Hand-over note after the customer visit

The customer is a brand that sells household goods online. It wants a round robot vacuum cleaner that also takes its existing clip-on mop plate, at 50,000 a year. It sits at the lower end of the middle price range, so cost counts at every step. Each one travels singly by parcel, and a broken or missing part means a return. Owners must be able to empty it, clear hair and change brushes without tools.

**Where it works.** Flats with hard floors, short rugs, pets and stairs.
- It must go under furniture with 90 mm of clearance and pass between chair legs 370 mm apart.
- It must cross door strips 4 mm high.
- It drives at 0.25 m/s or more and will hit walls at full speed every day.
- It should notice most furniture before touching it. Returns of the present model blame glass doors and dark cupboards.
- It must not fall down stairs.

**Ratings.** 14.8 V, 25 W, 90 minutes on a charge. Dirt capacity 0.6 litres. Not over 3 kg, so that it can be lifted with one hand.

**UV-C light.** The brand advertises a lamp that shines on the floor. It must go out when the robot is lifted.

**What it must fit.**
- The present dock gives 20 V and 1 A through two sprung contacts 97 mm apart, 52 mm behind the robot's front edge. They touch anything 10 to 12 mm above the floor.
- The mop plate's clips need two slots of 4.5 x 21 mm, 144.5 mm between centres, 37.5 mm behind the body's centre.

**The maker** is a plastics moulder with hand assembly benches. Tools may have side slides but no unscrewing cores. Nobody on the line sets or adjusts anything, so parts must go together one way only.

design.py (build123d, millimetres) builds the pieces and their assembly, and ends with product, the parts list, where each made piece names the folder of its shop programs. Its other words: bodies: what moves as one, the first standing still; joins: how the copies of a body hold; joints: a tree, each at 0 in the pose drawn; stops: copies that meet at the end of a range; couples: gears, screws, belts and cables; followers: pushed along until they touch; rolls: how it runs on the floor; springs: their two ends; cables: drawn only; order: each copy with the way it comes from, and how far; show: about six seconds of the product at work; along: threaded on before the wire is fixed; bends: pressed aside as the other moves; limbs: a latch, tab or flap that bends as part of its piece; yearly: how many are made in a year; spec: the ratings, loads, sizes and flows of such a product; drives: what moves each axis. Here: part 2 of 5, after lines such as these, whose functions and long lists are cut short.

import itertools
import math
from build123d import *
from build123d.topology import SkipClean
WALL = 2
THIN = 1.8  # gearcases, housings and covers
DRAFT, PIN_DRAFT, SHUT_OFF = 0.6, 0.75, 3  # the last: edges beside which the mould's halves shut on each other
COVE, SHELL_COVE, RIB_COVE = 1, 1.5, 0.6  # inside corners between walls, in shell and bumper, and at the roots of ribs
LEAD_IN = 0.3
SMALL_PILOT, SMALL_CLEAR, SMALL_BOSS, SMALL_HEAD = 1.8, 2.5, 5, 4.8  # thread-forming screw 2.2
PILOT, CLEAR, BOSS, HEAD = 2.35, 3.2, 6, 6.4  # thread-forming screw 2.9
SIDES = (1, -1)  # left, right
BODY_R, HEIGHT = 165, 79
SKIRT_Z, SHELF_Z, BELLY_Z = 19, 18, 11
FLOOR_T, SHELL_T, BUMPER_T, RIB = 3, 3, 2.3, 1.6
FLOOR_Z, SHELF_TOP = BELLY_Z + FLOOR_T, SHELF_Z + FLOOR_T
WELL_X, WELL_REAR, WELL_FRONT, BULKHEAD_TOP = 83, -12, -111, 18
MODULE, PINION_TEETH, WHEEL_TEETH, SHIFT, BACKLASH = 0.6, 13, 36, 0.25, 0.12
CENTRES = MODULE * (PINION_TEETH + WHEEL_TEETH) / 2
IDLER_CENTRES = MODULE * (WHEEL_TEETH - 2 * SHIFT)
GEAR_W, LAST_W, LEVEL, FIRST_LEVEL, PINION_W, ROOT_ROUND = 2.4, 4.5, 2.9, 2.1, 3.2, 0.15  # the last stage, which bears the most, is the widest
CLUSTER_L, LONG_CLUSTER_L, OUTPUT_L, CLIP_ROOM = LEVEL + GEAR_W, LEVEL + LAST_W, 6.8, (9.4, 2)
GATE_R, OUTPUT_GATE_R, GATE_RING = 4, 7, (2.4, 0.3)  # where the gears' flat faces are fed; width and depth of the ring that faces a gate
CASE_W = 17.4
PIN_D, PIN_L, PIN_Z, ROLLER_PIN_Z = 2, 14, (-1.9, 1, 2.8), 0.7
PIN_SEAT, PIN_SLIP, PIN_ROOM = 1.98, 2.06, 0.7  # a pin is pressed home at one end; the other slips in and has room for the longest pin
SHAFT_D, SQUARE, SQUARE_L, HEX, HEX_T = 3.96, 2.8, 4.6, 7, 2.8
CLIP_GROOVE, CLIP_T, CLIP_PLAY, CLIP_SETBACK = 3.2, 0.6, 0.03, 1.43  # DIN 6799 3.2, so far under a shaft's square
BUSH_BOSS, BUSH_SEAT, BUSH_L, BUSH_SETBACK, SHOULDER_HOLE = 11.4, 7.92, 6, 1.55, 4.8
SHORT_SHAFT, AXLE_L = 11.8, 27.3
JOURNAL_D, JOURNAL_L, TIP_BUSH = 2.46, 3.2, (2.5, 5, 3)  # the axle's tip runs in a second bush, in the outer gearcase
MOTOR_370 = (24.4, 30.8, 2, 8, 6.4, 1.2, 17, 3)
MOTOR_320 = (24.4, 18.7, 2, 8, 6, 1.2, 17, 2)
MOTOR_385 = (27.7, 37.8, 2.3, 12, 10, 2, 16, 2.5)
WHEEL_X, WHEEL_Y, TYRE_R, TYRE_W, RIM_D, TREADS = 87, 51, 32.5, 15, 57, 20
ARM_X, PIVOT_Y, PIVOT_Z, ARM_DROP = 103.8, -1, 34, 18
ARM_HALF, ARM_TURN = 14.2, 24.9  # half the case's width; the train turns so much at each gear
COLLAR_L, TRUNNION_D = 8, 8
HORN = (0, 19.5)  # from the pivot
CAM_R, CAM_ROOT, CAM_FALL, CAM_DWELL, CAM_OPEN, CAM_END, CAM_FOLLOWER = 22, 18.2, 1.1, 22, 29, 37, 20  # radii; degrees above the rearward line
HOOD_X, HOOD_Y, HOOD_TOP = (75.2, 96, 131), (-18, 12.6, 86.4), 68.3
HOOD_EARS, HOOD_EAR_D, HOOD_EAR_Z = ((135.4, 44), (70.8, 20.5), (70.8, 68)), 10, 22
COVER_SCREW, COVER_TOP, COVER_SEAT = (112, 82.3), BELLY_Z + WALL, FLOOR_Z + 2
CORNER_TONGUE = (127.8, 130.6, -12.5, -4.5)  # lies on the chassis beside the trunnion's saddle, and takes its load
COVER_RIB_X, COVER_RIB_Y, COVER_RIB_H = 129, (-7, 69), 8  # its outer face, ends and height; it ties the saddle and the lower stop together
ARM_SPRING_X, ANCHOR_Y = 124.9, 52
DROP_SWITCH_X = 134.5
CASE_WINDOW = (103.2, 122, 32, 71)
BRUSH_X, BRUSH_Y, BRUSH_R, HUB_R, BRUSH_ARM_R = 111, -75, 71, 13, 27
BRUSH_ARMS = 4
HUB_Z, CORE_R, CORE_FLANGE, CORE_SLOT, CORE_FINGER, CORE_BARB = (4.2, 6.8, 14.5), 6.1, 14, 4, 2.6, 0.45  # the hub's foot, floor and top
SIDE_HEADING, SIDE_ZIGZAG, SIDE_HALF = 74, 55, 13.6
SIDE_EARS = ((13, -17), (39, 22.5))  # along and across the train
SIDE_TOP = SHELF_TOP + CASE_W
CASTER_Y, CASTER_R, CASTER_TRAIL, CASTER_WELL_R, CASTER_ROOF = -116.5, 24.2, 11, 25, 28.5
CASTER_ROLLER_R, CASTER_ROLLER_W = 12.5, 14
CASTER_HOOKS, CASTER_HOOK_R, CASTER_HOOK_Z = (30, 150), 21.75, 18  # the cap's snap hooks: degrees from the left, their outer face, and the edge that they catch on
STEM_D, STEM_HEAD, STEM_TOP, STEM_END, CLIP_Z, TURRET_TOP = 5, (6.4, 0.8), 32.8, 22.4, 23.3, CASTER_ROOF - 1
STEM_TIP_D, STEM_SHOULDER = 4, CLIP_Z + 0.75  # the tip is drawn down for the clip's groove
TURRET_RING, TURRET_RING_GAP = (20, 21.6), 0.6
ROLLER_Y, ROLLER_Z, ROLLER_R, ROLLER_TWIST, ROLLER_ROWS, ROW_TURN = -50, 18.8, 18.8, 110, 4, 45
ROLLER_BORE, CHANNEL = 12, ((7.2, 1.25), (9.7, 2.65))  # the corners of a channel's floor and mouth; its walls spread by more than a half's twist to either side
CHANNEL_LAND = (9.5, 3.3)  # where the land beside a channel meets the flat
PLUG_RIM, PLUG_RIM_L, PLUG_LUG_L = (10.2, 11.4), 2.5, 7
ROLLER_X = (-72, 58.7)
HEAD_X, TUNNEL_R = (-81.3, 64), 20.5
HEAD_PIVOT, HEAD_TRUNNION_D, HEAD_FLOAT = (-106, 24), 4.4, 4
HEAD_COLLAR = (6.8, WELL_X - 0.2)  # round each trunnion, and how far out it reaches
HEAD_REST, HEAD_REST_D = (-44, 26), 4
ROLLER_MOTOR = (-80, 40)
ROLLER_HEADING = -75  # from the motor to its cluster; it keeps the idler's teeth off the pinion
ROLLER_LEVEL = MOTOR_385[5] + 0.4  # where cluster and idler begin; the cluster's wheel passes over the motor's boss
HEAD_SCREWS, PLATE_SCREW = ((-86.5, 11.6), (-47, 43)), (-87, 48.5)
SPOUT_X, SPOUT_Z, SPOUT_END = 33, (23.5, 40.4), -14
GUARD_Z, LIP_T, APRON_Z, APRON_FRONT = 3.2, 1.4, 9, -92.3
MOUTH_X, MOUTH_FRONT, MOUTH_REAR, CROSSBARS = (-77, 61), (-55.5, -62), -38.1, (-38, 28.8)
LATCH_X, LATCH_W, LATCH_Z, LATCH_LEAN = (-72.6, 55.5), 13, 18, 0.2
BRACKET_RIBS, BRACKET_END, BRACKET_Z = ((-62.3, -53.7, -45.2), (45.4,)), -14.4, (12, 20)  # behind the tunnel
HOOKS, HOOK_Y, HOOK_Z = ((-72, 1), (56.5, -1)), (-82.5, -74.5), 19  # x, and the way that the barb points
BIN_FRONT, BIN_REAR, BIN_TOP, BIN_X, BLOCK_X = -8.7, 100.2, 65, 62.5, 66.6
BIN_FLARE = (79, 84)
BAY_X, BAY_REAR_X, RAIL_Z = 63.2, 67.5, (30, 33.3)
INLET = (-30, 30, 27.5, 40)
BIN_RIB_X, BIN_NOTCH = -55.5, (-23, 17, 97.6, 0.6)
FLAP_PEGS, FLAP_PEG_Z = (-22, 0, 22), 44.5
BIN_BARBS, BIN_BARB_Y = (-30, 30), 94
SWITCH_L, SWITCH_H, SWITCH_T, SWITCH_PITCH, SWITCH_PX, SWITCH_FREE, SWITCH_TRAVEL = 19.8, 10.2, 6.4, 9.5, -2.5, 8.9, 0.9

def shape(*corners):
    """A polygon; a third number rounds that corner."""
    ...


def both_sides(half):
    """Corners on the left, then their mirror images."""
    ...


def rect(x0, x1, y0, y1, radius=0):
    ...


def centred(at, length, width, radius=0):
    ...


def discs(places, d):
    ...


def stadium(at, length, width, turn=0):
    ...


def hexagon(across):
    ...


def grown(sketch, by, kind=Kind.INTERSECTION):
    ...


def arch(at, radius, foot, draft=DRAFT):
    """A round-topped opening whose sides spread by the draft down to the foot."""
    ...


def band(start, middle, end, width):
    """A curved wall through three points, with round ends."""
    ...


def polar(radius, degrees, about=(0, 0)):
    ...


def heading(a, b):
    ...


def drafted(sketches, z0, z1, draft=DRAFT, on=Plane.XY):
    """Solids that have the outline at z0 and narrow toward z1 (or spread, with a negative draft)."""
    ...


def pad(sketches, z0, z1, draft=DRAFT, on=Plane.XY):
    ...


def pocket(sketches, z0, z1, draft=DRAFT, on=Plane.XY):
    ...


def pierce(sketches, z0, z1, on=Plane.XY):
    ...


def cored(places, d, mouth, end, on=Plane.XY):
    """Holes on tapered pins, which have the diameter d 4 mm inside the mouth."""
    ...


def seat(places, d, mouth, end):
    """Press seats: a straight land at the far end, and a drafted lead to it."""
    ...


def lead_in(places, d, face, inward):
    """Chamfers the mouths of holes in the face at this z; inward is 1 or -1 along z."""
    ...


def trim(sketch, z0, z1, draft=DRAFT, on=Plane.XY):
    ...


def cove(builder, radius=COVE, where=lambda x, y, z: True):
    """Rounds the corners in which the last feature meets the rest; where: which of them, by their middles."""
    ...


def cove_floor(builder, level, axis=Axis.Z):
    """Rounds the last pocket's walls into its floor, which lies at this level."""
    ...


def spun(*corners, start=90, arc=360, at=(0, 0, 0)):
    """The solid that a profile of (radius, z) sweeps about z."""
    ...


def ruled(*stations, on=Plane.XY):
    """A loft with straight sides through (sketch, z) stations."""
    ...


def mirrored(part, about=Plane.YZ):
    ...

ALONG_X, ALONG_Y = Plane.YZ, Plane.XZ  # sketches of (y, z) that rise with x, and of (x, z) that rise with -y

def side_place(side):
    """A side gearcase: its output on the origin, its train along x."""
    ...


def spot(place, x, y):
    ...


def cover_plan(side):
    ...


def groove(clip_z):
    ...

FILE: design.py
def drive_shaft(length):
    """The square for the output gear stands on z = 0; the hexagon lies length below it."""
    with BuildPart() as shaft:
        pad(discs([(0, 0)], SHAFT_D), -length, 0, 0)
        pad(centred((0, 0), SQUARE, SQUARE) & discs([(0, 0)], SHAFT_D - 0.2), 0, SQUARE_L, 0)
        pad(hexagon(HEX), -length, -length - HEX_T, 0)
        pierce(discs([(0, 0)], 2 * SHAFT_D) - discs([(0, 0)], CLIP_GROOVE), *groove(-CLIP_SETBACK))
    return shaft.part


def make_wheel_axle():
    with BuildPart() as axle:
        add(drive_shaft(AXLE_L))
        pad(discs([(0, 0)], JOURNAL_D), SQUARE_L, SQUARE_L + JOURNAL_L, 0)
        chamfer(axle.edges().group_by(Axis.Z)[-1], LEAD_IN)
    return axle.part


def make_brush_shaft():
    return drive_shaft(SHORT_SHAFT)


def level(k):
    return FIRST_LEVEL + k * LEVEL


def phases(points, meshes, last=0):
    """The angles at which the gears of a train mesh, the last one given; meshes: the teeth of each driver and follower."""
    angles = [last]
    for a, b, (driver, follower) in reversed(list(zip(points, points[1:], meshes))):
        way = heading(b, a)
        angles.insert(0, (way + 180 + 180 / driver + (way - angles[0]) * follower / driver) % 360)
    return angles


def motor_screws(motor, points):
    """The screws stand across the line to the first gear."""
    return [polar(motor[6] / 2, heading(*points[:2]) + turn, points[0]) for turn in (90, -90)]


def gate_ring(at, radius, face, inward):
    """A shallow groove in a wall, in which the stub of a gear's gate runs free."""
    width, depth = GATE_RING
    pierce(discs([at], 2 * radius + width) - discs([at], 2 * radius - width), face, face + inward * depth)


def motor_side(motor, points, floor):
    """Seats in the wall that carries the motor: its boss and screws, and the cluster pins."""
    for k, at in enumerate(points[1:-1]):
        pad(discs([at], 5), floor - 0.5, level(k) - 0.15)
        if PIN_Z[k] < 0:
            pad(discs([at], 4.4), 0, PIN_Z[k] - 1)
        seat([at], PIN_SEAT, level(k) - 0.15, PIN_Z[k])
        lead_in([at], PIN_SEAT, level(k) - 0.15, -1)
    gate_ring(points[1], GATE_R, floor, -1)
    pierce([discs(points[:1], motor[4] + 0.1), discs(motor_screws(motor, points), motor[7] + 0.3)], -0.1, floor + 0.1)


def far_side(points):
    """Bosses for the cluster pins in the wall opposite the motor."""
    for k, (at, length) in enumerate(zip(points[1:-1], (CLUSTER_L, CLUSTER_L, LONG_CLUSTER_L))):
        face = level(k) + length + 0.15
        pad(discs([at], 5), CASE_W - THIN + 0.5, face)
        seat([at], PIN_SLIP, face, PIN_Z[k] + PIN_L + PIN_ROOM)
        lead_in([at], PIN_SLIP, face, 1)
    gate_ring(points[-1], OUTPUT_GATE_R, CASE_W - THIN, 1)


def bush_seat(at, mouth, square, outside):
    """The bush goes in from the gears' side down to a shoulder, and the shaft's clip keeps it there; square: where the shaft's square begins."""
    end = square + math.copysign(BUSH_SETBACK + BUSH_L, outside - square)
    seat([at], BUSH_SEAT, mouth, end)
    lead_in([at], BUSH_SEAT, mouth, math.copysign(1, end - mouth))
    pierce(discs([at], SHOULDER_HOLE), end, outside)


REDUCTION = [(PINION_TEETH, WHEEL_TEETH)] * 4
OUTPUT_FACE = level(3) + LAST_W
TIP_BUSH_Z = OUTPUT_FACE - CLIP_ROOM[1] + 0.2
AXLE_SQUARE, BRUSH_SQUARE, ROLLER_SQUARE = OUTPUT_FACE - OUTPUT_L, OUTPUT_FACE - CLIP_ROOM[1], level(1) + CLIP_ROOM[1]


# Wheel module; the arm is drawn about its pivot, x rearward, y up and z outboard
def arm_train():
    axle = (WHEEL_Y - PIVOT_Y, TYRE_R - PIVOT_Z)
    points = [(0, 0)]
    for k in (1.5, 0.5):
        points.append(polar(CENTRES, heading((0, 0), axle) + k * ARM_TURN, points[-1]))
    return [*points, elbow(points[-1], CENTRES, axle, CENTRES), axle]


def elbow(a, from_a, b, from_b):
    """The point at these distances from a and b, on the left of the way from a to b."""
    span = math.dist(a, b)
    return polar(from_a, heading(a, b) + math.degrees(math.acos((from_a**2 + span**2 - from_b**2) / (2 * from_a * span))), a)


ARM_TRAIN = arm_train()
ARM_SPLIT = CASE_W / 2
ARM_SCREWS = [polar(9.4, heading(*ARM_TRAIN[:2]) + 180), polar(16.7, 38, ARM_TRAIN[4]), polar(16.7, -92, ARM_TRAIN[2])]
ARM_TOP = PIVOT_Z + ARM_TRAIN[2][1] + ARM_HALF


def arm_plan(inset=0):
    return band(ARM_TRAIN[0], ARM_TRAIN[2], ARM_TRAIN[4], 2 * (ARM_HALF - inset))


def arm_place(side):
    return Plane((side * ARM_X, PIVOT_Y, PIVOT_Z), x_dir=(0, 1, 0), z_dir=(1, 0, 0)).location


def cam_plan():
    """Lets the drop switch open between 2 and 8 mm of the wheel's drop; its lower face is the arm's lower stop."""
    with BuildSketch() as cam:
        with BuildLine():
            ThreePointArc(*[polar(CAM_R, angle) for angle in (ARM_DROP, CAM_FOLLOWER, CAM_DWELL)])
            Polyline(polar(CAM_R, CAM_DWELL), polar(CAM_R - CAM_FALL, CAM_OPEN), polar(CAM_R - CAM_FALL, CAM_END), polar(CAM_ROOT, CAM_END), polar(CAM_ROOT, ARM_DROP), polar(CAM_R, ARM_DROP))
        make_face()
    return cam.sketch


def make_inner_gearcase_left():
    axle, bush_top = ARM_TRAIN[4], AXLE_SQUARE - BUSH_SETBACK
    with BuildPart() as case:
        pad(arm_plan(), ARM_SPLIT, 0)
        pocket(arm_plan(THIN), ARM_SPLIT, THIN)
        cove_floor(case, THIN)
        pad(discs([(0, 0)], 2 * ARM_HALF - 0.4), 0, -COLLAR_L)  # the inner pivot, round the motor's nose
        pocket(discs([(0, 0)], MOTOR_370[0] + 0.5), -COLLAR_L, 0)
        pad(discs(ARM_SCREWS[:1], 6.4), 1, ARM_SPLIT)
        pad(discs(ARM_SCREWS[1:], 6.2), ARM_SPLIT, 0.5)
        pad(discs([axle], BUSH_BOSS), 1, bush_top - 0.15)
        cove(case)
        motor_side(MOTOR_370, ARM_TRAIN, THIN)
        bush_seat(axle, bush_top - 0.15, AXLE_SQUARE, 0)
        cored(ARM_SCREWS, SMALL_PILOT, ARM_SPLIT, 2)
    return case.part


def lip_window():
    """The mould reaches the lip of the spring's peg through the horn."""
    span = CASE_W + 5.6, CASE_W - 3
    return drafted(rect(-2.9, 0, HORN[1] - 1.05, HORN[1] + 1.05), *span, -SHUT_OFF)[0] & drafted(rect(-5, -1.3, 0, 30), *span, -PIN_DRAFT)[0]


def make_outer_gearcase_left():
    with BuildPart() as case:
        pad(arm_plan(), ARM_SPLIT, CASE_W)
        pocket(arm_plan(THIN), ARM_SPLIT, CASE_W - THIN)
        cove_floor(case, CASE_W - THIN)
        pad(discs(ARM_SCREWS[:1], 7.4), ARM_SPLIT, CASE_W - 1, -DRAFT)
        pad(discs(ARM_SCREWS[1:], 7.8), ARM_SPLIT, CASE_W)
        pad(discs(ARM_TRAIN[3:4], 4.4), CASE_W - 1, PIN_Z[2] + PIN_L + PIN_ROOM + 1)  # shuts the last pin in
        far_side(ARM_TRAIN)
        pad(discs(ARM_TRAIN[4:], CLIP_ROOM[0] - 1.2), CASE_W - 1, TIP_BUSH_Z + 0.15, 0)  # the second bush stands in the output gear's recess, and takes its thrust
        seat(ARM_TRAIN[4:], TIP_BUSH[1] - 0.06, TIP_BUSH_Z, TIP_BUSH_Z + TIP_BUSH[2])
        lead_in(ARM_TRAIN[4:], TIP_BUSH[1] - 0.06, TIP_BUSH_Z + 0.15, 1)
        pad(shape((-5, 12), (5, 12), (3, HORN[1] + 3, 2.5), (-4.8, HORN[1] + 3, 2)) - arm_plan(1), CASE_W - 2.6, CASE_W, 0)  # horn
        pad(discs([HORN], 3.6), CASE_W, CASE_W + 7)
        pad(rect(-2.8, 0, HORN[1] - 1, HORN[1] + 1), CASE_W + 5.6, CASE_W + 7, 0)  # this lip keeps the spring's hook on
        add(lip_window(), mode=Mode.SUBTRACT)
        wall = HOOD_X[2] - ARM_X
        pad(discs([(0, 0)], TRUNNION_D + 2.6), CASE_W - 1, wall - 2.6)
        cove(case)
        pad(discs([(0, 0)], TRUNNION_D), wall - 2.6, wall + 0.2)
        pocket(discs([(0, 0)], 5.4), CASE_W - THIN - 1, wall - 1.6)
        pad(cam_plan(), DROP_SWITCH_X + SWITCH_T - 1 - ARM_X, CASE_W, -0.5)
        pocket(discs(ARM_SCREWS, SMALL_HEAD + 0.1), CASE_W + 0.1, ARM_SPLIT + THIN)
        pierce(discs(ARM_SCREWS, SMALL_CLEAR), 0, CASE_W)
    return case.part


def make_inner_gearcase_right():
    return mirrored(make_inner_gearcase_left(), Plane.XY)


def make_outer_gearcase_right():
    return mirrored(make_outer_gearcase_left(), Plane.XY)


HEX_SEAT = ARM_X + AXLE_SQUARE - AXLE_L - WHEEL_X  # from the tyre's middle
HUB_END = 10.8


def make_wheel_hub():
    half = TYRE_W / 2 - 1.2
    with BuildPart() as hub:
        r = RIM_D / 2
        add(spun((0, HEX_SEAT - HEX_T), (5.7, HEX_SEAT - HEX_T), (5.8, HEX_SEAT, COVE), (r - 2.1, HEX_SEAT, COVE), (r - 2, -half), (r - 0.08, -half), (r, HEX_SEAT + 1), (r - 0.1, half), (r - 2, half),
                 (r - 2.1, HEX_SEAT + 2, COVE), (3.9, HEX_SEAT + 2, COVE), (3.75, HUB_END), (0, HUB_END)))
        pad([Rot(0, 0, 60 * k) * rect(3, r - 1, -0.7, 0.7) for k in range(6)], HEX_SEAT + 1, half - 1)
        pierce(hexagon(HEX + 0.04), HEX_SEAT - 4, HEX_SEAT)
        seat([(0, 0)], SHAFT_D - 0.05, HEX_SEAT - 0.1, HUB_END)
    return hub.part


def make_tyre():
    half, r = TYRE_W / 2, RIM_D / 2
    with BuildPart() as tyre:
        add(spun((r - 1.5, -half), (TYRE_R - 0.1, -half, 1), (TYRE_R, HEX_SEAT + 1), (TYRE_R - 0.1, half, 1), (r - 1.5, half),
                 (r - 1.5, half - 1.2), (r - 0.1, half - 1.2), (r, HEX_SEAT + 1), (r - 0.08, 1.2 - half), (r - 1.5, 1.2 - half)))
        groove = shape((TYRE_R - 1.6, -1.4), (TYRE_R + 1, -2.2), (TYRE_R + 1, 2.2), (TYRE_R - 1.6, 1.4))
        grooves = [Rot(0, 0, 360 * (k + 0.5) / TREADS) * groove for k in range(TREADS)]
        pocket(grooves, HEX_SEAT + 1, half + 1, -DRAFT)
        pocket(grooves, HEX_SEAT + 1, -half - 1, -DRAFT)
    return tyre.part


DROP_TURN = CAM_FOLLOWER + 90  # the plunger points at the pivot
DROP_SWITCH = polar(-SWITCH_PX, DROP_TURN, polar(CAM_R + SWITCH_FREE - SWITCH_TRAVEL, CAM_FOLLOWER, (PIVOT_Y, PIVOT_Z)))
DROP_SCREWS = [polar(e * SWITCH_PITCH / 2, DROP_TURN, DROP_SWITCH) for e in SIDES]
CAM_SLOT = ((PIVOT_Y + 18, PIVOT_Z + 10), 4.6, FLOOR_Z - 1)
ANCHOR_FOOT = PIVOT_Z + HORN[1] - 3.6


def hood_form(inset):
    """The wheel housing's outside, or its room."""
    inner, step, outer = HOOD_X
    front, corner, rear = HOOD_Y
    plan = shape((step, front), (outer - 9.4, front), (outer, front + 9.4), (outer, rear - 16), (outer - 12, rear), (inner, rear), (inner, corner), (step, corner))
    with BuildPart() as form:
        pad(grown(plan, -inset) if inset else plan, FLOOR_Z - bool(inset), HEIGHT)
        trim(shape((front - 0.3 + inset, 0), (rear + 0.3 - inset, 0), (rear + 0.3 - inset, HOOD_TOP - inset, 33 - inset), (front - 0.3 + inset, HOOD_TOP - inset, 15 - inset)), 70, 140, 0, ALONG_X)
    return form.part


def pivot_slots():
    """The arm's collar and trunnion go up these to their seats; the sides that lie in the open lean."""
    at, foot, (_, inner, outer) = (PIVOT_Y, PIVOT_Z), FLOOR_Z - 1, HOOD_X
    collar = arch(at, ARM_HALF + 0.05, foot) + (arch(at, ARM_HALF + 0.05, foot, SHUT_OFF) & rect(-40, PIVOT_Y, 0, HEIGHT))
    slots = drafted(collar, inner - 4, inner + 4, 0, ALONG_X) + drafted(arch(at, TRUNNION_D / 2 + 0.2, foot, SHUT_OFF), outer - 4, outer + 4, 0, ALONG_X)
    return [slot & drafted(rect(inner, outer, -40, 40), PIVOT_Z + ARM_HALF + 1, 0, -SHUT_OFF)[0] for slot in slots]


def make_wheel_housing_left():
    """Carries the arm's pivot, spring, upper stop and drop switch"""
    outer = HOOD_X[2]
    with BuildPart() as room:
        add(hood_form(THIN))
        fillet(room.edges().filter_by(lambda edge: edge.center().Z > FLOOR_Z), COVE)
        pocket(rect(ARM_X + 2, ARM_X + CASE_W - 2, PIVOT_Y + ARM_TRAIN[2][0] - 0.9, PIVOT_Y + ARM_TRAIN[2][0] + 0.9), ARM_TOP, HEIGHT, -DRAFT)  # the arm's upper stop
        cove(room, RIB_COVE)
        pocket(rect(ARM_X - 1.8, ARM_X - 0.3, 6, 30), 50, HEIGHT, -DRAFT)  # keeps the arm outboard
        cove(room, RIB_COVE)
        pocket(discs([(ARM_SPRING_X, ANCHOR_Y)], 4.2), ANCHOR_FOOT, HEIGHT, -DRAFT)  # the spring's anchor, and its brace
        pocket(rect(ARM_SPRING_X - 0.8, ARM_SPRING_X + 0.8, ANCHOR_Y, ANCHOR_Y + 7), PIVOT_Z + HORN[1] + 2, HEIGHT, -DRAFT)
        pocket(discs([COVER_SCREW], BOSS), COVER_SEAT, HEIGHT, -DRAFT)
    with BuildPart() as housing:
        add(hood_form(0))
        pad(discs(HOOD_EARS, HOOD_EAR_D), FLOOR_Z, HOOD_EAR_Z + WALL)
        pad(discs(DROP_SCREWS, SMALL_BOSS), DROP_SWITCH_X, outer - 1, -DRAFT, ALONG_X)
        add(room.part, mode=Mode.SUBTRACT)
        pocket(discs(HOOD_EARS, BOSS + 0.5), FLOOR_Z - 1, HOOD_EAR_Z)
        pierce(discs(HOOD_EARS, CLEAR), FLOOR_Z, HOOD_EAR_Z + WALL)
        pierce([rect(70, 140, -25, -6), rect(70, 140, 66, 95) - discs(HOOD_EARS[2:], 12)], FLOOR_Z - 1, COVER_SEAT)
        pierce(rect(70, 140, -25, -15), FLOOR_Z, SHELF_Z - 0.5)
        add(pivot_slots(), mode=Mode.SUBTRACT)
        pierce(arch(*CAM_SLOT), outer - 4, outer + 1, ALONG_X)
        pierce(discs(DROP_SCREWS, SMALL_PILOT), outer - 4, DROP_SWITCH_X + 1, ALONG_X)
        cored([COVER_SCREW], PILOT, COVER_SEAT, COVER_SEAT + 26)
        pierce(centred((ANCHOR_Y + 2.3, PIVOT_Z + HORN[1]), 2.4, 1.8), ARM_SPRING_X - 3, outer + 1, ALONG_X)  # notch for the spring's hook
    return housing.part


def make_wheel_cover_left():
    outer = HOOD_X[2]
    with BuildPart() as cover:
        pad(cover_plan(1), BELLY_Z, COVER_TOP, 0)
        pierce(rect(*CASE_WINDOW, 1.5), BELLY_Z, COVER_TOP)
        pierce(rect(104, 121, -14, -12.7), BELLY_Z, BELLY_Z + 0.9)  # a notch to prise it out by
        pad(rect(COVER_RIB_X - RIB, COVER_RIB_X, *COVER_RIB_Y), COVER_TOP - 1, COVER_TOP + COVER_RIB_H)
        cove(cover, RIB_COVE)
        pad(rect(104, 121, -14, -11.5), COVER_TOP, FLOOR_Z, 0)
        pad(rect(104, 121, -15.7, -11.5), FLOOR_Z, FLOOR_Z + THIN, 0)  # tongue on the chassis
        pad(rect(*CORNER_TONGUE) & cover_plan(1), COVER_TOP, FLOOR_Z, 0)
        pad(rect(*CORNER_TONGUE), FLOOR_Z, FLOOR_Z + THIN, 0)
        pad(rect(HOOD_X[1] + 0.1, HOOD_X[1] + 2.3, PIVOT_Y - 11, PIVOT_Y + 11), COVER_TOP, PIVOT_Z - 9.5)  # saddles
        pad(rect(outer - 2.2, outer, PIVOT_Y - 4.1, PIVOT_Y + 4.1), COVER_TOP, PIVOT_Z - 1.8)
        pierce(discs([(PIVOT_Y, PIVOT_Z)], 2 * ARM_HALF - 0.2), HOOD_X[1] - 1, HOOD_X[1] + 4, ALONG_X)
        pierce(discs([(PIVOT_Y, PIVOT_Z)], TRUNNION_D + 0.3), outer - 4, outer + 1, ALONG_X)
        pad(rect(outer - 2.2, outer, CAM_SLOT[0][0] - CAM_SLOT[1], CAM_SLOT[0][0] + CAM_SLOT[1]), COVER_TOP, PIVOT_Z - 0.1)  # the arm's lower stop
        pad(discs([COVER_SCREW], 9.6), COVER_TOP, COVER_SEAT, 0)
        pierce(discs([COVER_SCREW], HEAD), BELLY_Z, COVER_SEAT - THIN)
        pierce(discs([COVER_SCREW], CLEAR), BELLY_Z, COVER_SEAT)
    return cover.part


def make_wheel_housing_right():
    return mirrored(make_wheel_housing_left())


def make_wheel_cover_right():
    return mirrored(make_wheel_cover_left())


# Side brush drive, drawn motor side first: z points down to the floor and the output lies on the origin
SIDE_TRAIN = [(k * CENTRES * math.cos(math.radians(SIDE_ZIGZAG)), -(k % 2) * CENTRES * math.sin(math.radians(SIDE_ZIGZAG))) for k in range(4, -1, -1)]
SIDE_LUGS = [(along, -across) for along, across in SIDE_EARS]


def side_frame(side):
    return side_place(side) * Pos(0, 0, SIDE_TOP) * Rot(180, 0, 0)


def side_plan(inset=0):
    m, a, _, c, o = SIDE_TRAIN
    return grown(shape(o, c, a, m), SIDE_HALF + 0.3 - inset, Kind.ARC)


def side_lugs():
    """Two ears, each on a neck to the case's wall."""
    return [stadium(polar(2, heading(ear, toward), ear), 11, 7, heading(ear, toward)) for ear, toward in zip(SIDE_LUGS, ((SIDE_LUGS[0][0], 0), SIDE_TRAIN[1]))]


def make_side_gearcase():
    with BuildPart() as case:
        pad(side_plan(), THIN, CASE_W)
        pad(side_lugs(), THIN, 2 * THIN, 0)
        pocket(side_plan(THIN), THIN, CASE_W - THIN)
        cove_floor(case, CASE_W - THIN)
        far_side(SIDE_TRAIN)
        pad(discs([(0, 0)], BUSH_BOSS), CASE_W, CASE_W + 6.5)
        bush_seat((0, 0), CASE_W - THIN, BRUSH_SQUARE, CASE_W + 6.5)
        pierce(discs(SIDE_LUGS, SMALL_CLEAR), 0, 2 * THIN)
    return case.part


def make_side_gear_lid():
    with BuildPart() as lid:
        pad([side_plan(), *side_lugs()], 0, THIN, 0)
        pad(discs([(0, 0)], 5), THIN, OUTPUT_FACE - OUTPUT_L - 0.15)
        pierce(discs([(0, 0)], 2.4), THIN, OUTPUT_FACE - OUTPUT_L)
        motor_side(MOTOR_320, SIDE_TRAIN, THIN)
        pierce(discs(SIDE_LUGS, SMALL_CLEAR), 0, THIN)
    return lid.part


BRUSH_HEX_Z = SIDE_TOP - BRUSH_SQUARE - SHORT_SHAFT


def make_bristle_tuft():
    with BuildPart() as tuft:
        pad(discs([(0, 2.5)], 2.3), BRUSH_ARM_R - 6, BRUSH_ARM_R + 1, 0, ALONG_X)
        for k in range(-3, 4):
            root, tip = Vector(BRUSH_ARM_R + 0.3, 0.17 * k, 2.3 + 0.13 * (k % 2)), Vector(BRUSH_R - 0.4 * abs(k), 1.55 * k, 0.66 + 0.3 * (k % 2))
            pad(discs([(0, 0)], 1.2), 0, (tip - root).length, 0, Plane(root, z_dir=tip - root))
    return tuft.part


def core_finger():
    """Its section across a flat of the shaft's hexagon, from the inner face's root round the barb, which is ramped both ways."""
    flat, z = HEX / 2 + 0.05, BRUSH_HEX_Z
    return [(flat + 0.15, HUB_Z[0]), (flat, z - 0.05), (flat - CORE_BARB, z + 0.2), (flat - CORE_BARB, z + 0.4), (flat + 0.2, z + 1), (flat + 1.1, z + 1), (flat + 1.3, HUB_Z[0])]


def make_side_brush_core():
    """Takes the shaft's hexagon in a hard socket, and snaps over it with two fingers."""
    foot, floor, _ = HUB_Z
    top, flat = BRUSH_HEX_Z + 0.9, HEX / 2 + 0.05
    with BuildPart() as finger:
        pad(shape(*core_finger()), -CORE_FINGER, CORE_FINGER, 0, ALONG_X)
        trim(rect(-CORE_FINGER / 2, CORE_FINGER / 2, 0, CORE_R), floor, top + 1, SHUT_OFF)
    with BuildPart() as core:
        pad(discs([(0, 0)], 2 * CORE_R) - centred((0, 0), CORE_SLOT, 4 * CORE_R), floor, top)
        pocket(hexagon(2 * flat), BRUSH_HEX_Z - HEX_T, top + 1, -DRAFT)
        pad(centred((0, 0), CORE_FLANGE, CORE_FLANGE, 3), floor - 1.2, floor, 0)  # the square flange carries the torque into the soft hub
        pad(discs([(0, 0)], 10.6), foot + 0.4, floor - 1.2, 0)
        pierce([rect(-CORE_FINGER / 2, CORE_FINGER / 2, e * (flat - CORE_BARB - 0.4), e * (flat + 0.12)) for e in SIDES], foot, floor)
        add([finger.part, finger.part.rotate(Axis.Z, 180)])
    return core.part


def make_side_brush_hub():
    foot, floor, top = HUB_Z
    arm = shape((10, -8), (17.5, -3.3, 16), (BRUSH_ARM_R, -2.6), (BRUSH_ARM_R, 2.6), (17.5, 3.3, 16), (10, 8))
    with BuildPart() as limb:
        pad(arm, 0, 10, 0)
        trim(shape((9, foot + 0.6), (BRUSH_ARM_R - 7, 0.6), (BRUSH_ARM_R + 1, 0.6), (BRUSH_ARM_R + 1, 4.3), (BRUSH_ARM_R - 7, 4.7), (9, foot + 4)), -10, 10, 0, ALONG_Y)
        pierce(discs([(0, 2.5)], 2.3), BRUSH_ARM_R - 6, BRUSH_ARM_R + 1, ALONG_X)
    with BuildPart() as hub:
        add(spun((5.3, foot), (HUB_R, foot, 2), (HUB_R - 0.2, top), (HUB_R - 2, top), (HUB_R - 2.2, floor), (5.3, floor)))
        with PolarLocations(0, BRUSH_ARMS):
            add(limb.part)
        pierce(centred((0, 0), CORE_FLANGE, CORE_FLANGE, 3), floor - 1.2, floor)
    return hub.part


# Caster, about its swivel; the roller trails toward +y
CASTER_SLOT = (-CASTER_ROLLER_W / 2 - 0.5, CASTER_ROLLER_W / 2 + 0.5, CASTER_TRAIL - CASTER_ROLLER_R - 7.5, 30)  # a fingertip fits in before the roller and pulls the cap off


def caster_saddles():
    return [rect(s * CASTER_SLOT[1], s * (CASTER_SLOT[1] + 3.9), CASTER_TRAIL - 3.5, CASTER_TRAIL + 3.5) for s in SIDES]


def caster_axle_seat():
    pierce(discs([(CASTER_TRAIL, CASTER_ROLLER_R)], 3), -10.1, 10.1, ALONG_X)


def turret_notch():
    """The roller stands out through the turret's skirt here."""
    return drafted(rect(CASTER_SLOT[0] + 0.1, CASTER_SLOT[1] - 0.1, 18, 30), CASTER_ROLLER_R + 7, CASTER_ROLLER_R - 1, -SHUT_OFF)


def make_caster_turret():
    """It bears on the roof with its small middle boss, so that the roller's trail can swing it; when a sill cocks it, its ring meets the roof and relieves the stem."""
    split, top, boss, bore = CASTER_ROLLER_R, TURRET_TOP, STEM_D / 2 + 2, STEM_D / 2 + 0.05
    with BuildPart() as turret:
        add(spun((CASTER_R, split), (CASTER_R - 0.2, top), (boss - 0.5, top), (boss - 0.5, CASTER_ROOF - 0.05), (bore, CASTER_ROOF - 0.05), (bore, STEM_SHOULDER),
                 (boss - 0.1, STEM_SHOULDER), (boss, top - THIN, COVE), (CASTER_R - WALL - 0.2, top - THIN, COVE), (CASTER_R - WALL, split)))
        pad(discs([(0, 0)], 2 * TURRET_RING[1]) - discs([(0, 0)], 2 * TURRET_RING[0]), top, CASTER_ROOF - TURRET_RING_GAP, 0)
        pad(caster_saddles(), split, top - 1, -DRAFT)
        add(turret_notch(), mode=Mode.SUBTRACT)
        caster_axle_seat()
        pocket([Rot(0, 0, angle) * rect(CASTER_HOOK_R + 0.1, 26, -3, 3) for angle in CASTER_HOOKS], CASTER_HOOK_Z, CASTER_ROOF, -SHUT_OFF)  # the cap's hooks catch on the skirt below these
    return turret.part


def caster_dome(inset, top):
    return spun((0, 4.6 + inset), (16 - 0.3 * inset, 4.6 + inset, 20 - inset), (CASTER_R - 0.1 - inset, 9.4 + 0.55 * inset, 3 - inset), (CASTER_R - inset, top), (0, top))


def caster_hook():
    """Ramped both ways, so that the cap snaps on and yields to a pull; drawn on +x."""
    face, z, foot = CASTER_HOOK_R, CASTER_HOOK_Z, 8.5
    with BuildPart() as hook:
        pad(shape((face - 1.45, foot), (face - LATCH_LEAN, foot), (face, z - 0.2), (face + 0.7, z + 0.5), (face + 0.7, z + 0.9), (face - 0.4, z + 2.8), (face - 1.1, z + 2.8)), -5, 5, 0, ALONG_Y)
        trim(rect(15, 25, -3, 3), foot, 25, SHUT_OFF)
    return hook.part


def make_caster_cap():
    split = CASTER_ROLLER_R
    with BuildPart() as room:
        add(caster_dome(THIN, split + 1))
        pocket(caster_saddles(), split + 1, 0, -DRAFT)
    with BuildPart() as cap:
        add(caster_dome(0, split))
        add(room.part, mode=Mode.SUBTRACT)
        pierce(rect(CASTER_SLOT[0] - 0.2, CASTER_SLOT[1] + 0.2, *CASTER_SLOT[2:], 2), 0, split)
        caster_axle_seat()
        pierce([Rot(0, 0, angle) * rect(CASTER_HOOK_R - LATCH_LEAN, CASTER_HOOK_R + 0.8, -3.3, 3.3) for angle in CASTER_HOOKS], 0, split)  # the mould reaches the hooks' barbs through these
        add([caster_hook().rotate(Axis.Z, angle) for angle in CASTER_HOOKS])
    return cap.part

def make_caster_roller():
    r, half = CASTER_ROLLER_R, CASTER_ROLLER_W / 2
    with BuildPart() as roller:
        with BuildSketch(Plane.XZ) as section:
            with BuildLine():
                Polyline((r - 1.2, half - 0.3), (r - 3, half - 0.3), (r - 3.1, 1), (3.4, 1), (3.3, half + 0.2), (1.6, half + 0.2),
                         (1.6, -half - 0.2), (3.3, -half - 0.2), (3.4, -1), (r - 3.1, -1), (r - 3, 0.3 - half), (r - 1.2, 0.3 - half))
                ThreePointArc((r - 1.2, 0.3 - half), (r, 0), (r - 1.2, half - 0.3))
            make_face()
            fillet(section.vertices().filter_by_position(Axis.Y, -1.1, 1.1), COVE)
        revolve(axis=Axis.Z)
    return roller.part


def make_caster_stem():
    r, tip, neck, (low, high), (d, t) = STEM_D / 2, STEM_TIP_D / 2, CLIP_GROOVE / 2, groove(CLIP_Z), STEM_HEAD
    with BuildPart() as stem:
        add(spun((0, STEM_END), (tip - 0.2, STEM_END), (tip, STEM_END + 0.2), (tip, low), (neck, low), (neck, high), (tip, high), (tip, STEM_SHOULDER), (r, STEM_SHOULDER + 0.2),
                 (r, STEM_TOP), (d / 2, STEM_TOP), (d / 2, STEM_TOP + t, 0.4), (0, STEM_TOP + t)))
    return stem.part


# Roller head. Its gearbox is drawn with x rearward, y up and z outboard from the motor's face
ROLLER_AXIS = (ROLLER_Y, ROLLER_Z)
ROLLER_CLUSTER = polar(CENTRES, ROLLER_HEADING, ROLLER_MOTOR)
ROLLER_TRAIN = [ROLLER_MOTOR, ROLLER_CLUSTER, elbow(ROLLER_CLUSTER, CENTRES, ROLLER_AXIS, IDLER_CENTRES), ROLLER_AXIS]
ROLLER_MESHES = [*REDUCTION[:2], (WHEEL_TEETH, WHEEL_TEETH)]
HEAD_FRAME = ALONG_X.offset(HEAD_X[1]).location
GEAR_COVER_W, PLATE_BOSS_END = -HEAD_X[0] - HEAD_X[1], -2.7
GUARD_TOP = GUARD_Z + THIN
GUARD_RAMP, GUARD_FRONT, GUARD_REAR = (-71.5, -63), -85.5, -20.6
TUNNEL_REAR = ROLLER_Y + TUNNEL_R + THIN + 0.2
LATCH_Y = TUNNEL_REAR + 4.4
BLOCK_W, BLOCK_T = 10, 4.4  # the roller's idle bearing
IDLE_X = HEAD_X[0] + WALL + 0.5


def guard_line(lift):
    """The guard's underside in (y, z), raised by lift."""
    high = APRON_Z - THIN
    return [(-100, high + lift), (GUARD_RAMP[0] + 0.2 * lift, high + lift), (GUARD_RAMP[1] + 0.2 * lift, GUARD_Z + lift), (-10, GUARD_Z + lift)]


def tunnel(inset):
    with BuildPart() as form:
        pad(arch(ROLLER_AXIS, TUNNEL_R + THIN - inset, 0), -90, 70, 0, ALONG_X)
        trim(rect(HEAD_X[0] + 1.1 * inset, HEAD_X[1] - 1.1 * inset if inset else 75, -100, 0), 0, 50)
    return form.part


def spout_bore(end):
    return drafted(rect(-SPOUT_X + WALL, SPOUT_X - WALL, SPOUT_Z[0] + THIN, SPOUT_Z[1] - WALL, 2), -ROLLER_Y + 4, -end, -0.5, ALONG_Y)


def bracket_plan(ribs):
    return rect(ribs[0] - RIB / 2, ribs[-1] + RIB / 2, TUNNEL_REAR - 3, BRACKET_END)


def rear_panel(plan, top):
    """The tunnel's rear wall under an overhang: the core forms it, so it leans inward toward the foot, and its edges spread."""
    return drafted(plan, top, GUARD_TOP - 1, -SHUT_OFF)[0] & drafted(rect(-90, 90, ROLLER_Y, TUNNEL_REAR + 0.3), top, GUARD_TOP - 1)[0]


def make_roller_housing():
    left = HEAD_X[1]
    with BuildPart() as room:
        add(tunnel(THIN))
        fillet(room.edges().filter_by(lambda edge: edge.center().Z > 1 and abs(edge.center().X) > 50), COVE)
        pocket([rect(-90, IDLE_X + BLOCK_T - 0.4, ROLLER_Y + e * (BLOCK_W / 2 + 0.3), ROLLER_Y + e * (BLOCK_W / 2 + 1.7)) for e in SIDES], 10.5, 45, -0.5)  # guides of the bearing block
        cove(room, RIB_COVE)
        pocket(rect(-90, IDLE_X + BLOCK_T - 0.4, ROLLER_Y - 0.7, ROLLER_Y + 0.7), ROLLER_Z + BLOCK_W / 2 + 0.1, 45, -0.5)
        cove(room, RIB_COVE)
    with BuildPart() as housing:
        add(tunnel(0))
        pad(rect(HEAD_X[0], left, APRON_FRONT + 3, ROLLER_Y - 15), APRON_Z, APRON_Z + WALL, 0)  # apron
        cove(housing, where=lambda x, y, z: abs(x) < 50 and z > APRON_Z + 1)
        pad(rect(HEAD_X[0], left, APRON_FRONT, GUARD_FRONT - 1.8), APRON_Z - THIN, APRON_Z + 0.2, 0)
        cove(housing, where=lambda x, y, z: abs(x) < 50)
        pad(rect(-SPOUT_X, SPOUT_X, ROLLER_Y, SPOUT_END), *SPOUT_Z)
        add(rear_panel(rect(-SPOUT_X, SPOUT_X, ROLLER_Y, SPOUT_END), SPOUT_Z[0]))
        pad(Pos(TUNNEL_REAR + 0.3, SPOUT_Z[0]) * shape((0, 0, COVE), (-0.1, -2), (-1, -2), (-1, 1), (2, 1), (2, 0)), 1 - SPOUT_X, SPOUT_X - 1, 0, ALONG_X)  # the cove under the spout
        pad([rect(x - LATCH_W / 2 - 2, x + LATCH_W / 2 + 2, ROLLER_Y, LATCH_Y) for x in LATCH_X], GUARD_TOP, LATCH_Z)  # the latches hook over these
        cove(housing, RIB_COVE, lambda x, y, z: z > LATCH_Z - 0.1)
        pad([rect(x + way * 0.9, x + way * 2.7, HOOK_Y[0] - 1, HOOK_Y[1] + 3) for x, way in HOOKS], APRON_Z, HOOK_Z)
        cove(housing, RIB_COVE)
        pad([arch(HEAD_SCREWS[0], 2.7, APRON_Z), arch(HEAD_SCREWS[1], 2.7, ROLLER_Z + TUNNEL_R)], left - 8, left, 0, ALONG_X)
        for ribs in BRACKET_RIBS:
            pad(bracket_plan(ribs), BRACKET_Z[1], BRACKET_Z[1] + THIN)
            add(rear_panel(bracket_plan(ribs), BRACKET_Z[1]))
            pad([bracket_plan([x]) for x in ribs], BRACKET_Z[1], BRACKET_Z[0])
        first, *_, last = BRACKET_RIBS[0]
        fillet(housing.edges().filter_by(lambda edge: first < edge.center().X < last and abs(edge.center().Y - TUNNEL_REAR) < 8 and BRACKET_Z[0] + 1 < edge.center().Z < BRACKET_Z[1] + 0.1), RIB_COVE)  # between the bracket's ribs
        # the right arm, with its trunnion and the peg that it rests on
        arm = shape((-70, APRON_Z), (-70, 26), (HEAD_PIVOT[0] - 3.6, HEAD_PIVOT[1] + 3.8, 3), (HEAD_PIVOT[0] - 3.9, APRON_Z))
        with BuildPart(mode=Mode.PRIVATE) as web:
            pad(rect(HEAD_X[0], HEAD_X[0] + 2.5, -115, -60), APRON_Z, 35)
            trim(arm, -90, -70, 0, ALONG_X)
        add(web.part)
        pad(rect(HEAD_X[0], -75.3, HEAD_PIVOT[0] - 3.9, APRON_FRONT + 4), APRON_Z, APRON_Z + WALL, 0)
        fillet(housing.edges().filter_by(lambda edge: abs(edge.center().X - HEAD_X[0] - 2.5) < 0.3 and edge.center().Y < -70 and APRON_Z + 1 < edge.center().Z < 24), COVE)  # the arm's root
        pad([discs([HEAD_PIVOT], HEAD_TRUNNION_D), discs([HEAD_REST], HEAD_REST_D)], HEAD_X[0] + 1.2, -WELL_X - 2.4, DRAFT, ALONG_X)
        pad(discs([HEAD_PIVOT], HEAD_COLLAR[0]), HEAD_X[0] + 1.2, -HEAD_COLLAR[1], DRAFT, ALONG_X)
        add(room.part, mode=Mode.SUBTRACT)
        add(spout_bore(SPOUT_END + 1), mode=Mode.SUBTRACT)
        pierce(shape(*guard_line(THIN)[1:], (-10, -1), (-80, -1), (-80, APRON_Z)), -90, 80, ALONG_X)
        pierce(rect(left, 80, -120, 0), -1, 60)
        pocket([rect(x - LATCH_W / 2, x + LATCH_W / 2, TUNNEL_REAR + 0.1, LATCH_Y - 1.5) for x in LATCH_X], GUARD_TOP - 1, LATCH_Z - THIN)
        pierce([rect(x - way * 1.8, x + way * 0.9, HOOK_Y[0] - 0.3, HOOK_Y[1] + 0.3) for x, way in HOOKS], APRON_Z - 1, APRON_Z + WALL + 0.1)
        pierce(discs([ROLLER_AXIS], BUSH_BOSS + 0.2), left - 4, left, ALONG_X)
        cored(HEAD_SCREWS, SMALL_PILOT, left, left - 6.8, ALONG_X)
    return housing.part


def gearbox_plan(inset=0):
    front, rear, low = -92.7, -23, 5.2
    plan = shape((front, low, 5), (rear, low, 9), (rear, 31, 6), (-41, 48.6, 6), (-62, 48.6), (-68, 54.2, 4), (front, 54.2, 5))
    return grown(plan, -inset) if inset else plan


def gear_arm_plan():
    y, z = HEAD_PIVOT
    return shape((-91, z - 11), (-91, z + 9), (y - 4, z + 3.8, 3.5), (y - 4, z - 4.6, 3.5))


def make_roller_gear_plate():
    with BuildPart() as plate:
        pad(gearbox_plan(), 0, THIN, 0)
        pad(discs([ROLLER_AXIS], BUSH_BOSS), THIN, level(1) - 0.2)
        pad(discs([ROLLER_AXIS], BUSH_BOSS), 0, PLATE_BOSS_END, PIN_DRAFT)
        pad(discs([PLATE_SCREW], SMALL_BOSS), THIN, ARM_SPLIT)
        pad(discs(ROLLER_TRAIN[1:3], 5), 1, ROLLER_LEVEL - 0.15, 0)
        pierce(discs(ROLLER_TRAIN[1:3], PIN_SLIP), 0, ROLLER_LEVEL)
        lead_in(ROLLER_TRAIN[1:3], PIN_SLIP, ROLLER_LEVEL - 0.15, -1)
        gate_ring(ROLLER_CLUSTER, GATE_R, THIN, -1)
        pad(discs([ROLLER_CLUSTER], 5) - discs([ROLLER_MOTOR], MOTOR_385[0] + 0.5), 0, -1.2, 0)  # shuts the cluster's pin in; the housing shuts in the idler's
        pierce([discs([ROLLER_MOTOR], MOTOR_385[4] + 0.1), discs(motor_screws(MOTOR_385, ROLLER_TRAIN), MOTOR_385[7] + 0.3), discs(HEAD_SCREWS, SMALL_CLEAR)], 0, THIN)
        bush_seat(ROLLER_AXIS, level(1) - 0.2, ROLLER_SQUARE, PLATE_BOSS_END)
        cored([PLATE_SCREW], SMALL_PILOT, ARM_SPLIT, THIN)
    return plate.part


def make_roller_gear_cover():
    top, pin_face = GEAR_COVER_W, ROLLER_LEVEL + LONG_CLUSTER_L + 0.15
    with BuildPart() as room:
        pad(gearbox_plan(THIN), THIN - 1, top - THIN)
        fillet(room.edges().group_by(Axis.Z)[-1], COVE)
        pocket([discs(HEAD_SCREWS, 7.8), rect(-95, HEAD_SCREWS[0][0] + 1, 0, HEAD_SCREWS[0][1] + 1)], THIN - 1, top, -DRAFT)
        pocket(discs([PLATE_SCREW], 8.2), ARM_SPLIT, top, -DRAFT)
        pocket(discs(ROLLER_TRAIN[1:3], 5), pin_face, top, -DRAFT)
        pocket(discs([ROLLER_AXIS], 5.6), level(1) + OUTPUT_L + 0.1, top, -DRAFT)
    with BuildPart() as cover:
        pad(gearbox_plan(), THIN, top)
        pad(gear_arm_plan(), top - 6, top)  # the left arm
        pocket(grown(gear_arm_plan(), -1.7) & rect(-120, -92.9, 0, 50), top - 7, top - THIN)
        cove_floor(cover, top - THIN)
        pad([discs([HEAD_PIVOT], HEAD_TRUNNION_D), discs([HEAD_REST], HEAD_REST_D)], top, WELL_X + 2.4 - HEAD_X[1], PIN_DRAFT)
        pad(discs([HEAD_PIVOT], HEAD_COLLAR[0]), top, HEAD_COLLAR[1] - HEAD_X[1], PIN_DRAFT)
        add(room.part, mode=Mode.SUBTRACT)
        seat(ROLLER_TRAIN[1:3], PIN_SEAT, pin_face, ROLLER_PIN_Z + PIN_L)
        lead_in(ROLLER_TRAIN[1:3], PIN_SEAT, pin_face, 1)
        cored([ROLLER_AXIS], 2.6, level(1) + OUTPUT_L, top - THIN)
        pocket(discs(HEAD_SCREWS, SMALL_HEAD), 2 * THIN, top + 1, -DRAFT)
        pocket(discs([PLATE_SCREW], SMALL_HEAD), ARM_SPLIT + THIN, top + 1, -DRAFT)
        pierce(discs([*HEAD_SCREWS, PLATE_SCREW], SMALL_CLEAR), 0, top)
    return cover.part


def mouth_plan():
    (x0, x1), (ends, middle) = MOUTH_X, MOUTH_FRONT
    with BuildSketch() as mouth:
        with BuildLine():
            Polyline((x0, ends), (x0, MOUTH_REAR), (x1, MOUTH_REAR), (x1, ends))
            ThreePointArc((x1, ends), ((x0 + x1) / 2, middle), (x0, ends))
        make_face()
        with Locations(*[(x, ROLLER_Y) for x in CROSSBARS]):
            Rectangle(2.4, 40, mode=Mode.SUBTRACT)
    return mouth.sketch


def make_roller_guard():
    x0, x1 = HEAD_X[0] + 0.3, HEAD_X[1] - 0.6
    with BuildPart() as guard:
        pad(shape(*guard_line(0), *guard_line(THIN)[::-1]), x0, x1, 0, ALONG_X)
        trim(rect(-90, 90, GUARD_FRONT, GUARD_REAR), 0, 20, 0)
        pierce(mouth_plan(), 0, 12)
        pierce(discs([ROLLER_AXIS], 2 * ROLLER_R + 1) & rect(-100, 0, GUARD_Z + LIP_T, 20), ROLLER_X[0] - 0.5, ROLLER_X[1] + 0.5, ALONG_X)  # the lips are thin where the bristles pass
        pad(rect(-45, 42.6, TUNNEL_REAR + 0.6, GUARD_REAR), GUARD_TOP, GUARD_TOP + THIN, 0)
        pierce([rect(-43.2, -1.4, -25.2, GUARD_REAR - 1.3), rect(0, 40.8, -25.2, GUARD_REAR - 1.3)], 0, GUARD_TOP)
        pierce([rect(-63.8, -45.2, -25.2, 0), rect(42.8, 47.2, -25.2, 0)], 0, GUARD_TOP)
        pierce(rect(*MOUTH_X, GUARD_RAMP[1] - 1, MOUTH_FRONT[0]), 0, GUARD_Z + 0.2)  # the front lip is set back
        pad([rect(x + e * (LATCH_W / 2 + 0.4), x + e * (LATCH_W / 2 + 1.4), GUARD_REAR - 1, -18.4) for x in LATCH_X for e in SIDES], GUARD_Z, GUARD_TOP, 0)  # cheeks beside the grips
        for x in LATCH_X:
            y = LATCH_Y + 0.2
            pad(rect(x - LATCH_W / 2, x + LATCH_W / 2, GUARD_REAR - 1, -17.6, 0), GUARD_Z, GUARD_Z + 2.6, 0)
            with BuildPart(mode=Mode.PRIVATE) as latch:
                pad(shape((y + LATCH_LEAN, GUARD_Z), (y + 1.9, GUARD_Z), (y + 1.5, LATCH_Z + 3), (y + 0.3, LATCH_Z + 3), (y - 0.9, LATCH_Z + 1.1), (y - 0.9, LATCH_Z + 0.7), (y, LATCH_Z - 0.2)), x - 8, x + 8, 0, ALONG_X)
                trim(centred((x, y), LATCH_W - 2, 10), GUARD_Z, 30, SHUT_OFF)
            pierce(rect(x - LATCH_W / 2 + 0.7, x + LATCH_W / 2 - 0.7, -26, y + LATCH_LEAN), 0, GUARD_TOP + 1)
            add(latch.part)
        for x, way in HOOKS:
            corners = [(-1.1, APRON_Z - THIN), (0.7 - LATCH_LEAN, APRON_Z - THIN), (0.7, HOOK_Z - 0.2), (1.6, HOOK_Z + 0.7), (1.6, HOOK_Z + 1.1), (0.4, HOOK_Z + 3), (-0.7, HOOK_Z + 3)]
            with BuildPart(mode=Mode.PRIVATE) as hook:
                pad(shape(*[(x + way * u, z) for u, z in corners]), 70, 90, 0, ALONG_Y)
                trim(rect(x - 5, x + 5, *HOOK_Y), APRON_Z - THIN, 30, SHUT_OFF)
            pierce(rect(x + way * (0.7 - LATCH_LEAN), x + way * 2.5, HOOK_Y[0] - 0.6, HOOK_Y[1] + 0.6), 0, APRON_Z)
            add(hook.part)
    return guard.part


WIPER = (HEAD_X[0] + 0.6, HEAD_X[1] - 1, MOUTH_REAR + 0.2, -26.2)
WIPER_T = GUARD_Z  # it wipes the floor, and shuts the gap behind the roller


def make_wiper():
    with BuildPart() as wiper:
        pad(centred((0, 0), WIPER[1] - WIPER[0], WIPER[3] - WIPER[2], 0.5), 0, WIPER_T, 0)
    return wiper.part


BOOT_SQUEEZE, BOOT_FLARE, BOOT_LIP = 0.6, 3, 5  # the bin splays the lip by more than latch and trunnions give back, and the suction presses it on
BOOT_T, BOOT_NECK, BOOT_TIP = 1.5, 0.85, 1.3  # the walls of collar and neck, and the width of the lip's face
BOOT_KNEE = BOOT_FLARE * (1 - (BOOT_TIP - BOOT_NECK) / (BOOT_LIP - BOOT_T))  # where the lip meets the neck inside
BOOT_Y = (SPOUT_END - 5, BIN_FRONT + BOOT_SQUEEZE)


def boot_plan(more):
    low, high = SPOUT_Z
    lean = (high - low) * math.tan(math.radians(DRAFT))
    return shape(*both_sides([(SPOUT_X + more, low - more, more), (SPOUT_X - lean + more, high + more, more)]))


def make_duct_boot():
    """Its thin, flared lip of 40 Shore A slides on the bin's front so lightly that the head sinks by its own weight; z runs forward from the lip."""
    length, throat = BOOT_Y[1] - BOOT_Y[0], boot_plan(BOOT_T - BOOT_NECK)
    with BuildPart() as boot:
        add(ruled((boot_plan(BOOT_LIP), 0), (boot_plan(BOOT_T), BOOT_FLARE), (boot_plan(BOOT_T), length)))
        add(ruled((boot_plan(BOOT_LIP - BOOT_TIP), 0), (throat, BOOT_KNEE), (throat, BOOT_Y[1] - SPOUT_END)), mode=Mode.SUBTRACT)
        pierce(boot_plan(0), 0, length)
    return boot.part


# The roller, along z from its idle end
ROLLER_L = ROLLER_X[1] - ROLLER_X[0]
IDLE_PIN_L, IDLE_PIN_SEAT = 12, 5.7
ROLLER_HEX_X = HEAD_X[1] + ROLLER_SQUARE - SHORT_SHAFT
ROLLER_LEAD = 360 * ROLLER_L / ROLLER_TWIST
HALF_L, HALF_TURN = ROLLER_L / 2, ROLLER_TWIST / 4  # a half of the tube, and how far it twists to either side of its middle
TUBE_PEGS, TUBE_HOLES = ([polar(3.4, HALF_TURN + e * 45 + turn) for turn in (0, 180)] for e in SIDES)


def twisted(section, length):
    with BuildPart() as strip:
        add(Solid.extrude_linear_with_rotation(section.face(), (0, 0, 0), (0, 0, length), 360 * length / ROLLER_LEAD))
    return strip.part


def make_roller_tube():
    """One of two like halves, pegged and cemented end to end, with four spiral channels."""
    half = [*CHANNEL, CHANNEL_LAND]
    row = [*[(x, -y) for x, y in reversed(half)], *half]
    with BuildPart() as tube:
        add(twisted(shape(*[spot(Rot(0, 0, 360 * k / ROLLER_ROWS - HALF_TURN), *corner) for k in range(ROLLER_ROWS) for corner in row]), HALF_L))
        pocket(discs([(0, 0)], ROLLER_BORE), 0, HALF_L - WALL)
        pad(discs(TUBE_PEGS, 2.6), HALF_L, HALF_L + WALL, 0)
        pierce(discs(TUBE_HOLES, 2.7), HALF_L - WALL, HALF_L)
    return tube.part


def plug_blank(hollow_from, row):
    """A flange under z = 0 whose rim holds the strips' ends in their channels, a shank that is cemented into the tube, and lugs that drive it by its flats; row: where a channel lies at the flange."""
    r, (inner, outer), flat = ROLLER_BORE / 2 - 0.02, PLUG_RIM, sum(CHANNEL_LAND) / math.sqrt(2)
    with BuildPart() as plug:
        add(spun((0, -THIN), (outer, -THIN), (outer, 0), (r, 0), (r - 0.12, 9.4), (r - 0.5, 10), (r - 1.8, 10), (r - 1.95, hollow_from), (0, hollow_from)))
        pad(discs([(0, 0)], 2 * outer) - discs([(0, 0)], 2 * inner), 0, PLUG_RIM_L)
        pad([Rot(0, 0, row + 360 * (k + 0.5) / ROLLER_ROWS + 180 * PLUG_LUG_L / ROLLER_LEAD) * rect(flat + 0.22, outer - 0.6, -3.4, 3.4) for k in range(ROLLER_ROWS)], 0, PLUG_LUG_L)
    return plug.part


def make_drive_plug():
    """With the guard off, the roller tilts 8 degrees on the hexagon and is drawn out for cleaning."""
    depth = ROLLER_X[1] + THIN - (ROLLER_HEX_X - HEX_T - 0.3)
    with BuildPart() as plug:
        add(plug_blank(depth, -ROW_TURN - ROLLER_TWIST))
        pocket(hexagon(HEX + 0.45), -THIN, depth - THIN, PIN_DRAFT)
    return plug.part


def make_idle_plug():
    with BuildPart() as plug:
        add(plug_blank(0.4, ROW_TURN))
        pad(discs([(0, 0)], 5.8), 0, IDLE_PIN_SEAT + 1.3, PIN_DRAFT)
        seat([(0, 0)], 2.95, -THIN, IDLE_PIN_SEAT)
    return plug.part


def bristle_reach(x):
    """How far from the axis the guard's front lip and the side brushes let the bristles stand."""
    middle, half = sum(MOUTH_X) / 2, (MOUTH_X[1] - MOUTH_X[0]) / 2
    lip = MOUTH_FRONT[1] + (MOUTH_FRONT[0] - MOUTH_FRONT[1]) * ((x - middle) / half) ** 2
    swept = abs(x) - (BRUSH_X - BRUSH_R - 1)
    return min(ROLLER_R - (1.7 + swept / 28 if swept > 0 else 0.05), math.hypot(lip - ROLLER_Y, ROLLER_Z - GUARD_Z - LIP_T) - 0.1)


def make_bristle_strip():
    """A spiral row of bristles in a steel back, which is bare at its ends."""
    (floor, mouth), under_bar, bare = CHANNEL, ROLLER_Z - GUARD_Z - LIP_T - 0.2, PLUG_RIM_L + 0.2
    half = [(floor[0] + 0.03, floor[1] - 0.03), (mouth[0], mouth[1] - 0.05), (mouth[0] + 0.3, 1.3), (ROLLER_R + 1, 2.6)]
    stations = [ROLLER_X[0] + bare, -55, CROSSBARS[0] - 1.6, CROSSBARS[0] + 1.6, -18, 2, CROSSBARS[1] - 1.6, CROSSBARS[1] + 1.6, 41, ROLLER_X[1] - bare]
    outline = [(bristle_reach(x), x - ROLLER_X[0]) for x in stations]
    for k in (7, 3):
        outline[k:k] = [(under_bar, outline[k - 1][1]), (under_bar, outline[k][1])]
    back = PLUG_RIM[0] - 0.04
    with BuildPart() as strip:
        add(twisted(shape(*[(x, -y) for x, y in half], *reversed(half)), ROLLER_L))
        add(spun((0, -0.2), (back, -0.2), (back, bare), *outline, (back, ROLLER_L - bare), (back, ROLLER_L + 0.2), (0, ROLLER_L + 0.2), start=235), mode=Mode.INTERSECT)
    return strip.part


def make_bearing_block():
    """Slides into the housing and stands on the guard; the roller's axis is z."""
    foot = GUARD_TOP - ROLLER_Z
    with BuildPart() as block:
        pad(rect(-BLOCK_W / 2, BLOCK_W / 2, foot, BLOCK_W / 2, 1), 0, BLOCK_T)
        pocket(rect(-3.2, 3.2, foot + THIN, -5, 0.5), BLOCK_T, THIN)
        pierce(discs([(0, 0)], 5.96), 0, BLOCK_T)
        lead_in([(0, 0)], 5.96, 0, 1)
    return block.part


# Bin and fan block
BIN_TAPER = math.tan(math.radians(0.55))
SPIGOT_X, SPIGOT_Z = BLOCK_X - WALL - 0.25, (BELLY_Z + WALL + 0.25, BIN_TOP - WALL - 0.25)
BLOCK_FLOOR, LID_Z = BELLY_Z + WALL, BIN_TOP - WALL
BROW_Y, BROW_Z = BIN_FRONT - 1.9, (45, 53, 57)  # a slope that follows the arc of the boot's upper lip
FLAP_T, FLAP_HOLE = 0.6, 3.3
FLAP_Y = BIN_FRONT + WALL + FLAP_T


def bin_form(inset, rear):
    def station(y, half):
        lean = (BIN_REAR - y) * BIN_TAPER + inset
        return rect(-half + lean, half - lean, BELLY_Z + lean, BIN_TOP - lean, 3.2 - inset), -y

    return ruled(station(rear, BLOCK_X), station(BIN_FLARE[1] + 0.2 * inset, BLOCK_X), station(BIN_FLARE[0] + 0.2 * inset, BIN_X), station(BIN_FRONT + inset, BIN_X), on=ALONG_Y)


def make_dust_bin():
    with BuildPart() as box:
        add(bin_form(0, BIN_REAR))
        pad([rect(s * (BIN_X - 2.5), s * (BAY_X + 2.3), RAIL_Z[0], RAIL_Z[1] - 0.3) for s in SIDES], -BIN_FLARE[1] - 1, 0, 0.5, ALONG_Y)  # rails
        cove(box, RIB_COVE)
        add(bin_form(WALL, BIN_REAR + 1), mode=Mode.SUBTRACT)
        cove_floor(box, BIN_FRONT + WALL, Axis.Y)
        pad(rect(BIN_RIB_X - 1.3, BIN_RIB_X + 1.3, BELLY_Z + 1.2, 20), -BIN_FRONT - 1, -BIN_FLARE[0], 0.5, ALONG_Y)
        cove(box, RIB_COVE)
        pierce(rect(*BIN_NOTCH[:3], BIN_REAR), BELLY_Z - 1, BELLY_Z + BIN_NOTCH[3])
        low, high, top = BROW_Z
        pad(shape((BIN_FRONT + 1, low), (BIN_FRONT, low), (BROW_Y, high), (BROW_Y, top), (BIN_FRONT + 1, top + 0.3)), -SPOUT_X - 5, SPOUT_X + 5, 0, ALONG_X)
        cove(box, RIB_COVE)
        pierce(rect(*INLET, 2), -BIN_FRONT - WALL - 1, -BIN_FRONT + 1, ALONG_Y)
        pad(discs([(x, FLAP_PEG_Z) for x in FLAP_PEGS], 3.2), -BIN_FRONT - 1, -BIN_FRONT - WALL - 2.8, 0, ALONG_Y)
        pierce([rect(x - 5.3, x + 5.3, BIN_BARB_Y - 3.4, BIN_BARB_Y + 0.1) for x in BIN_BARBS], LID_Z - 1, BIN_TOP + 1)
    return box.part
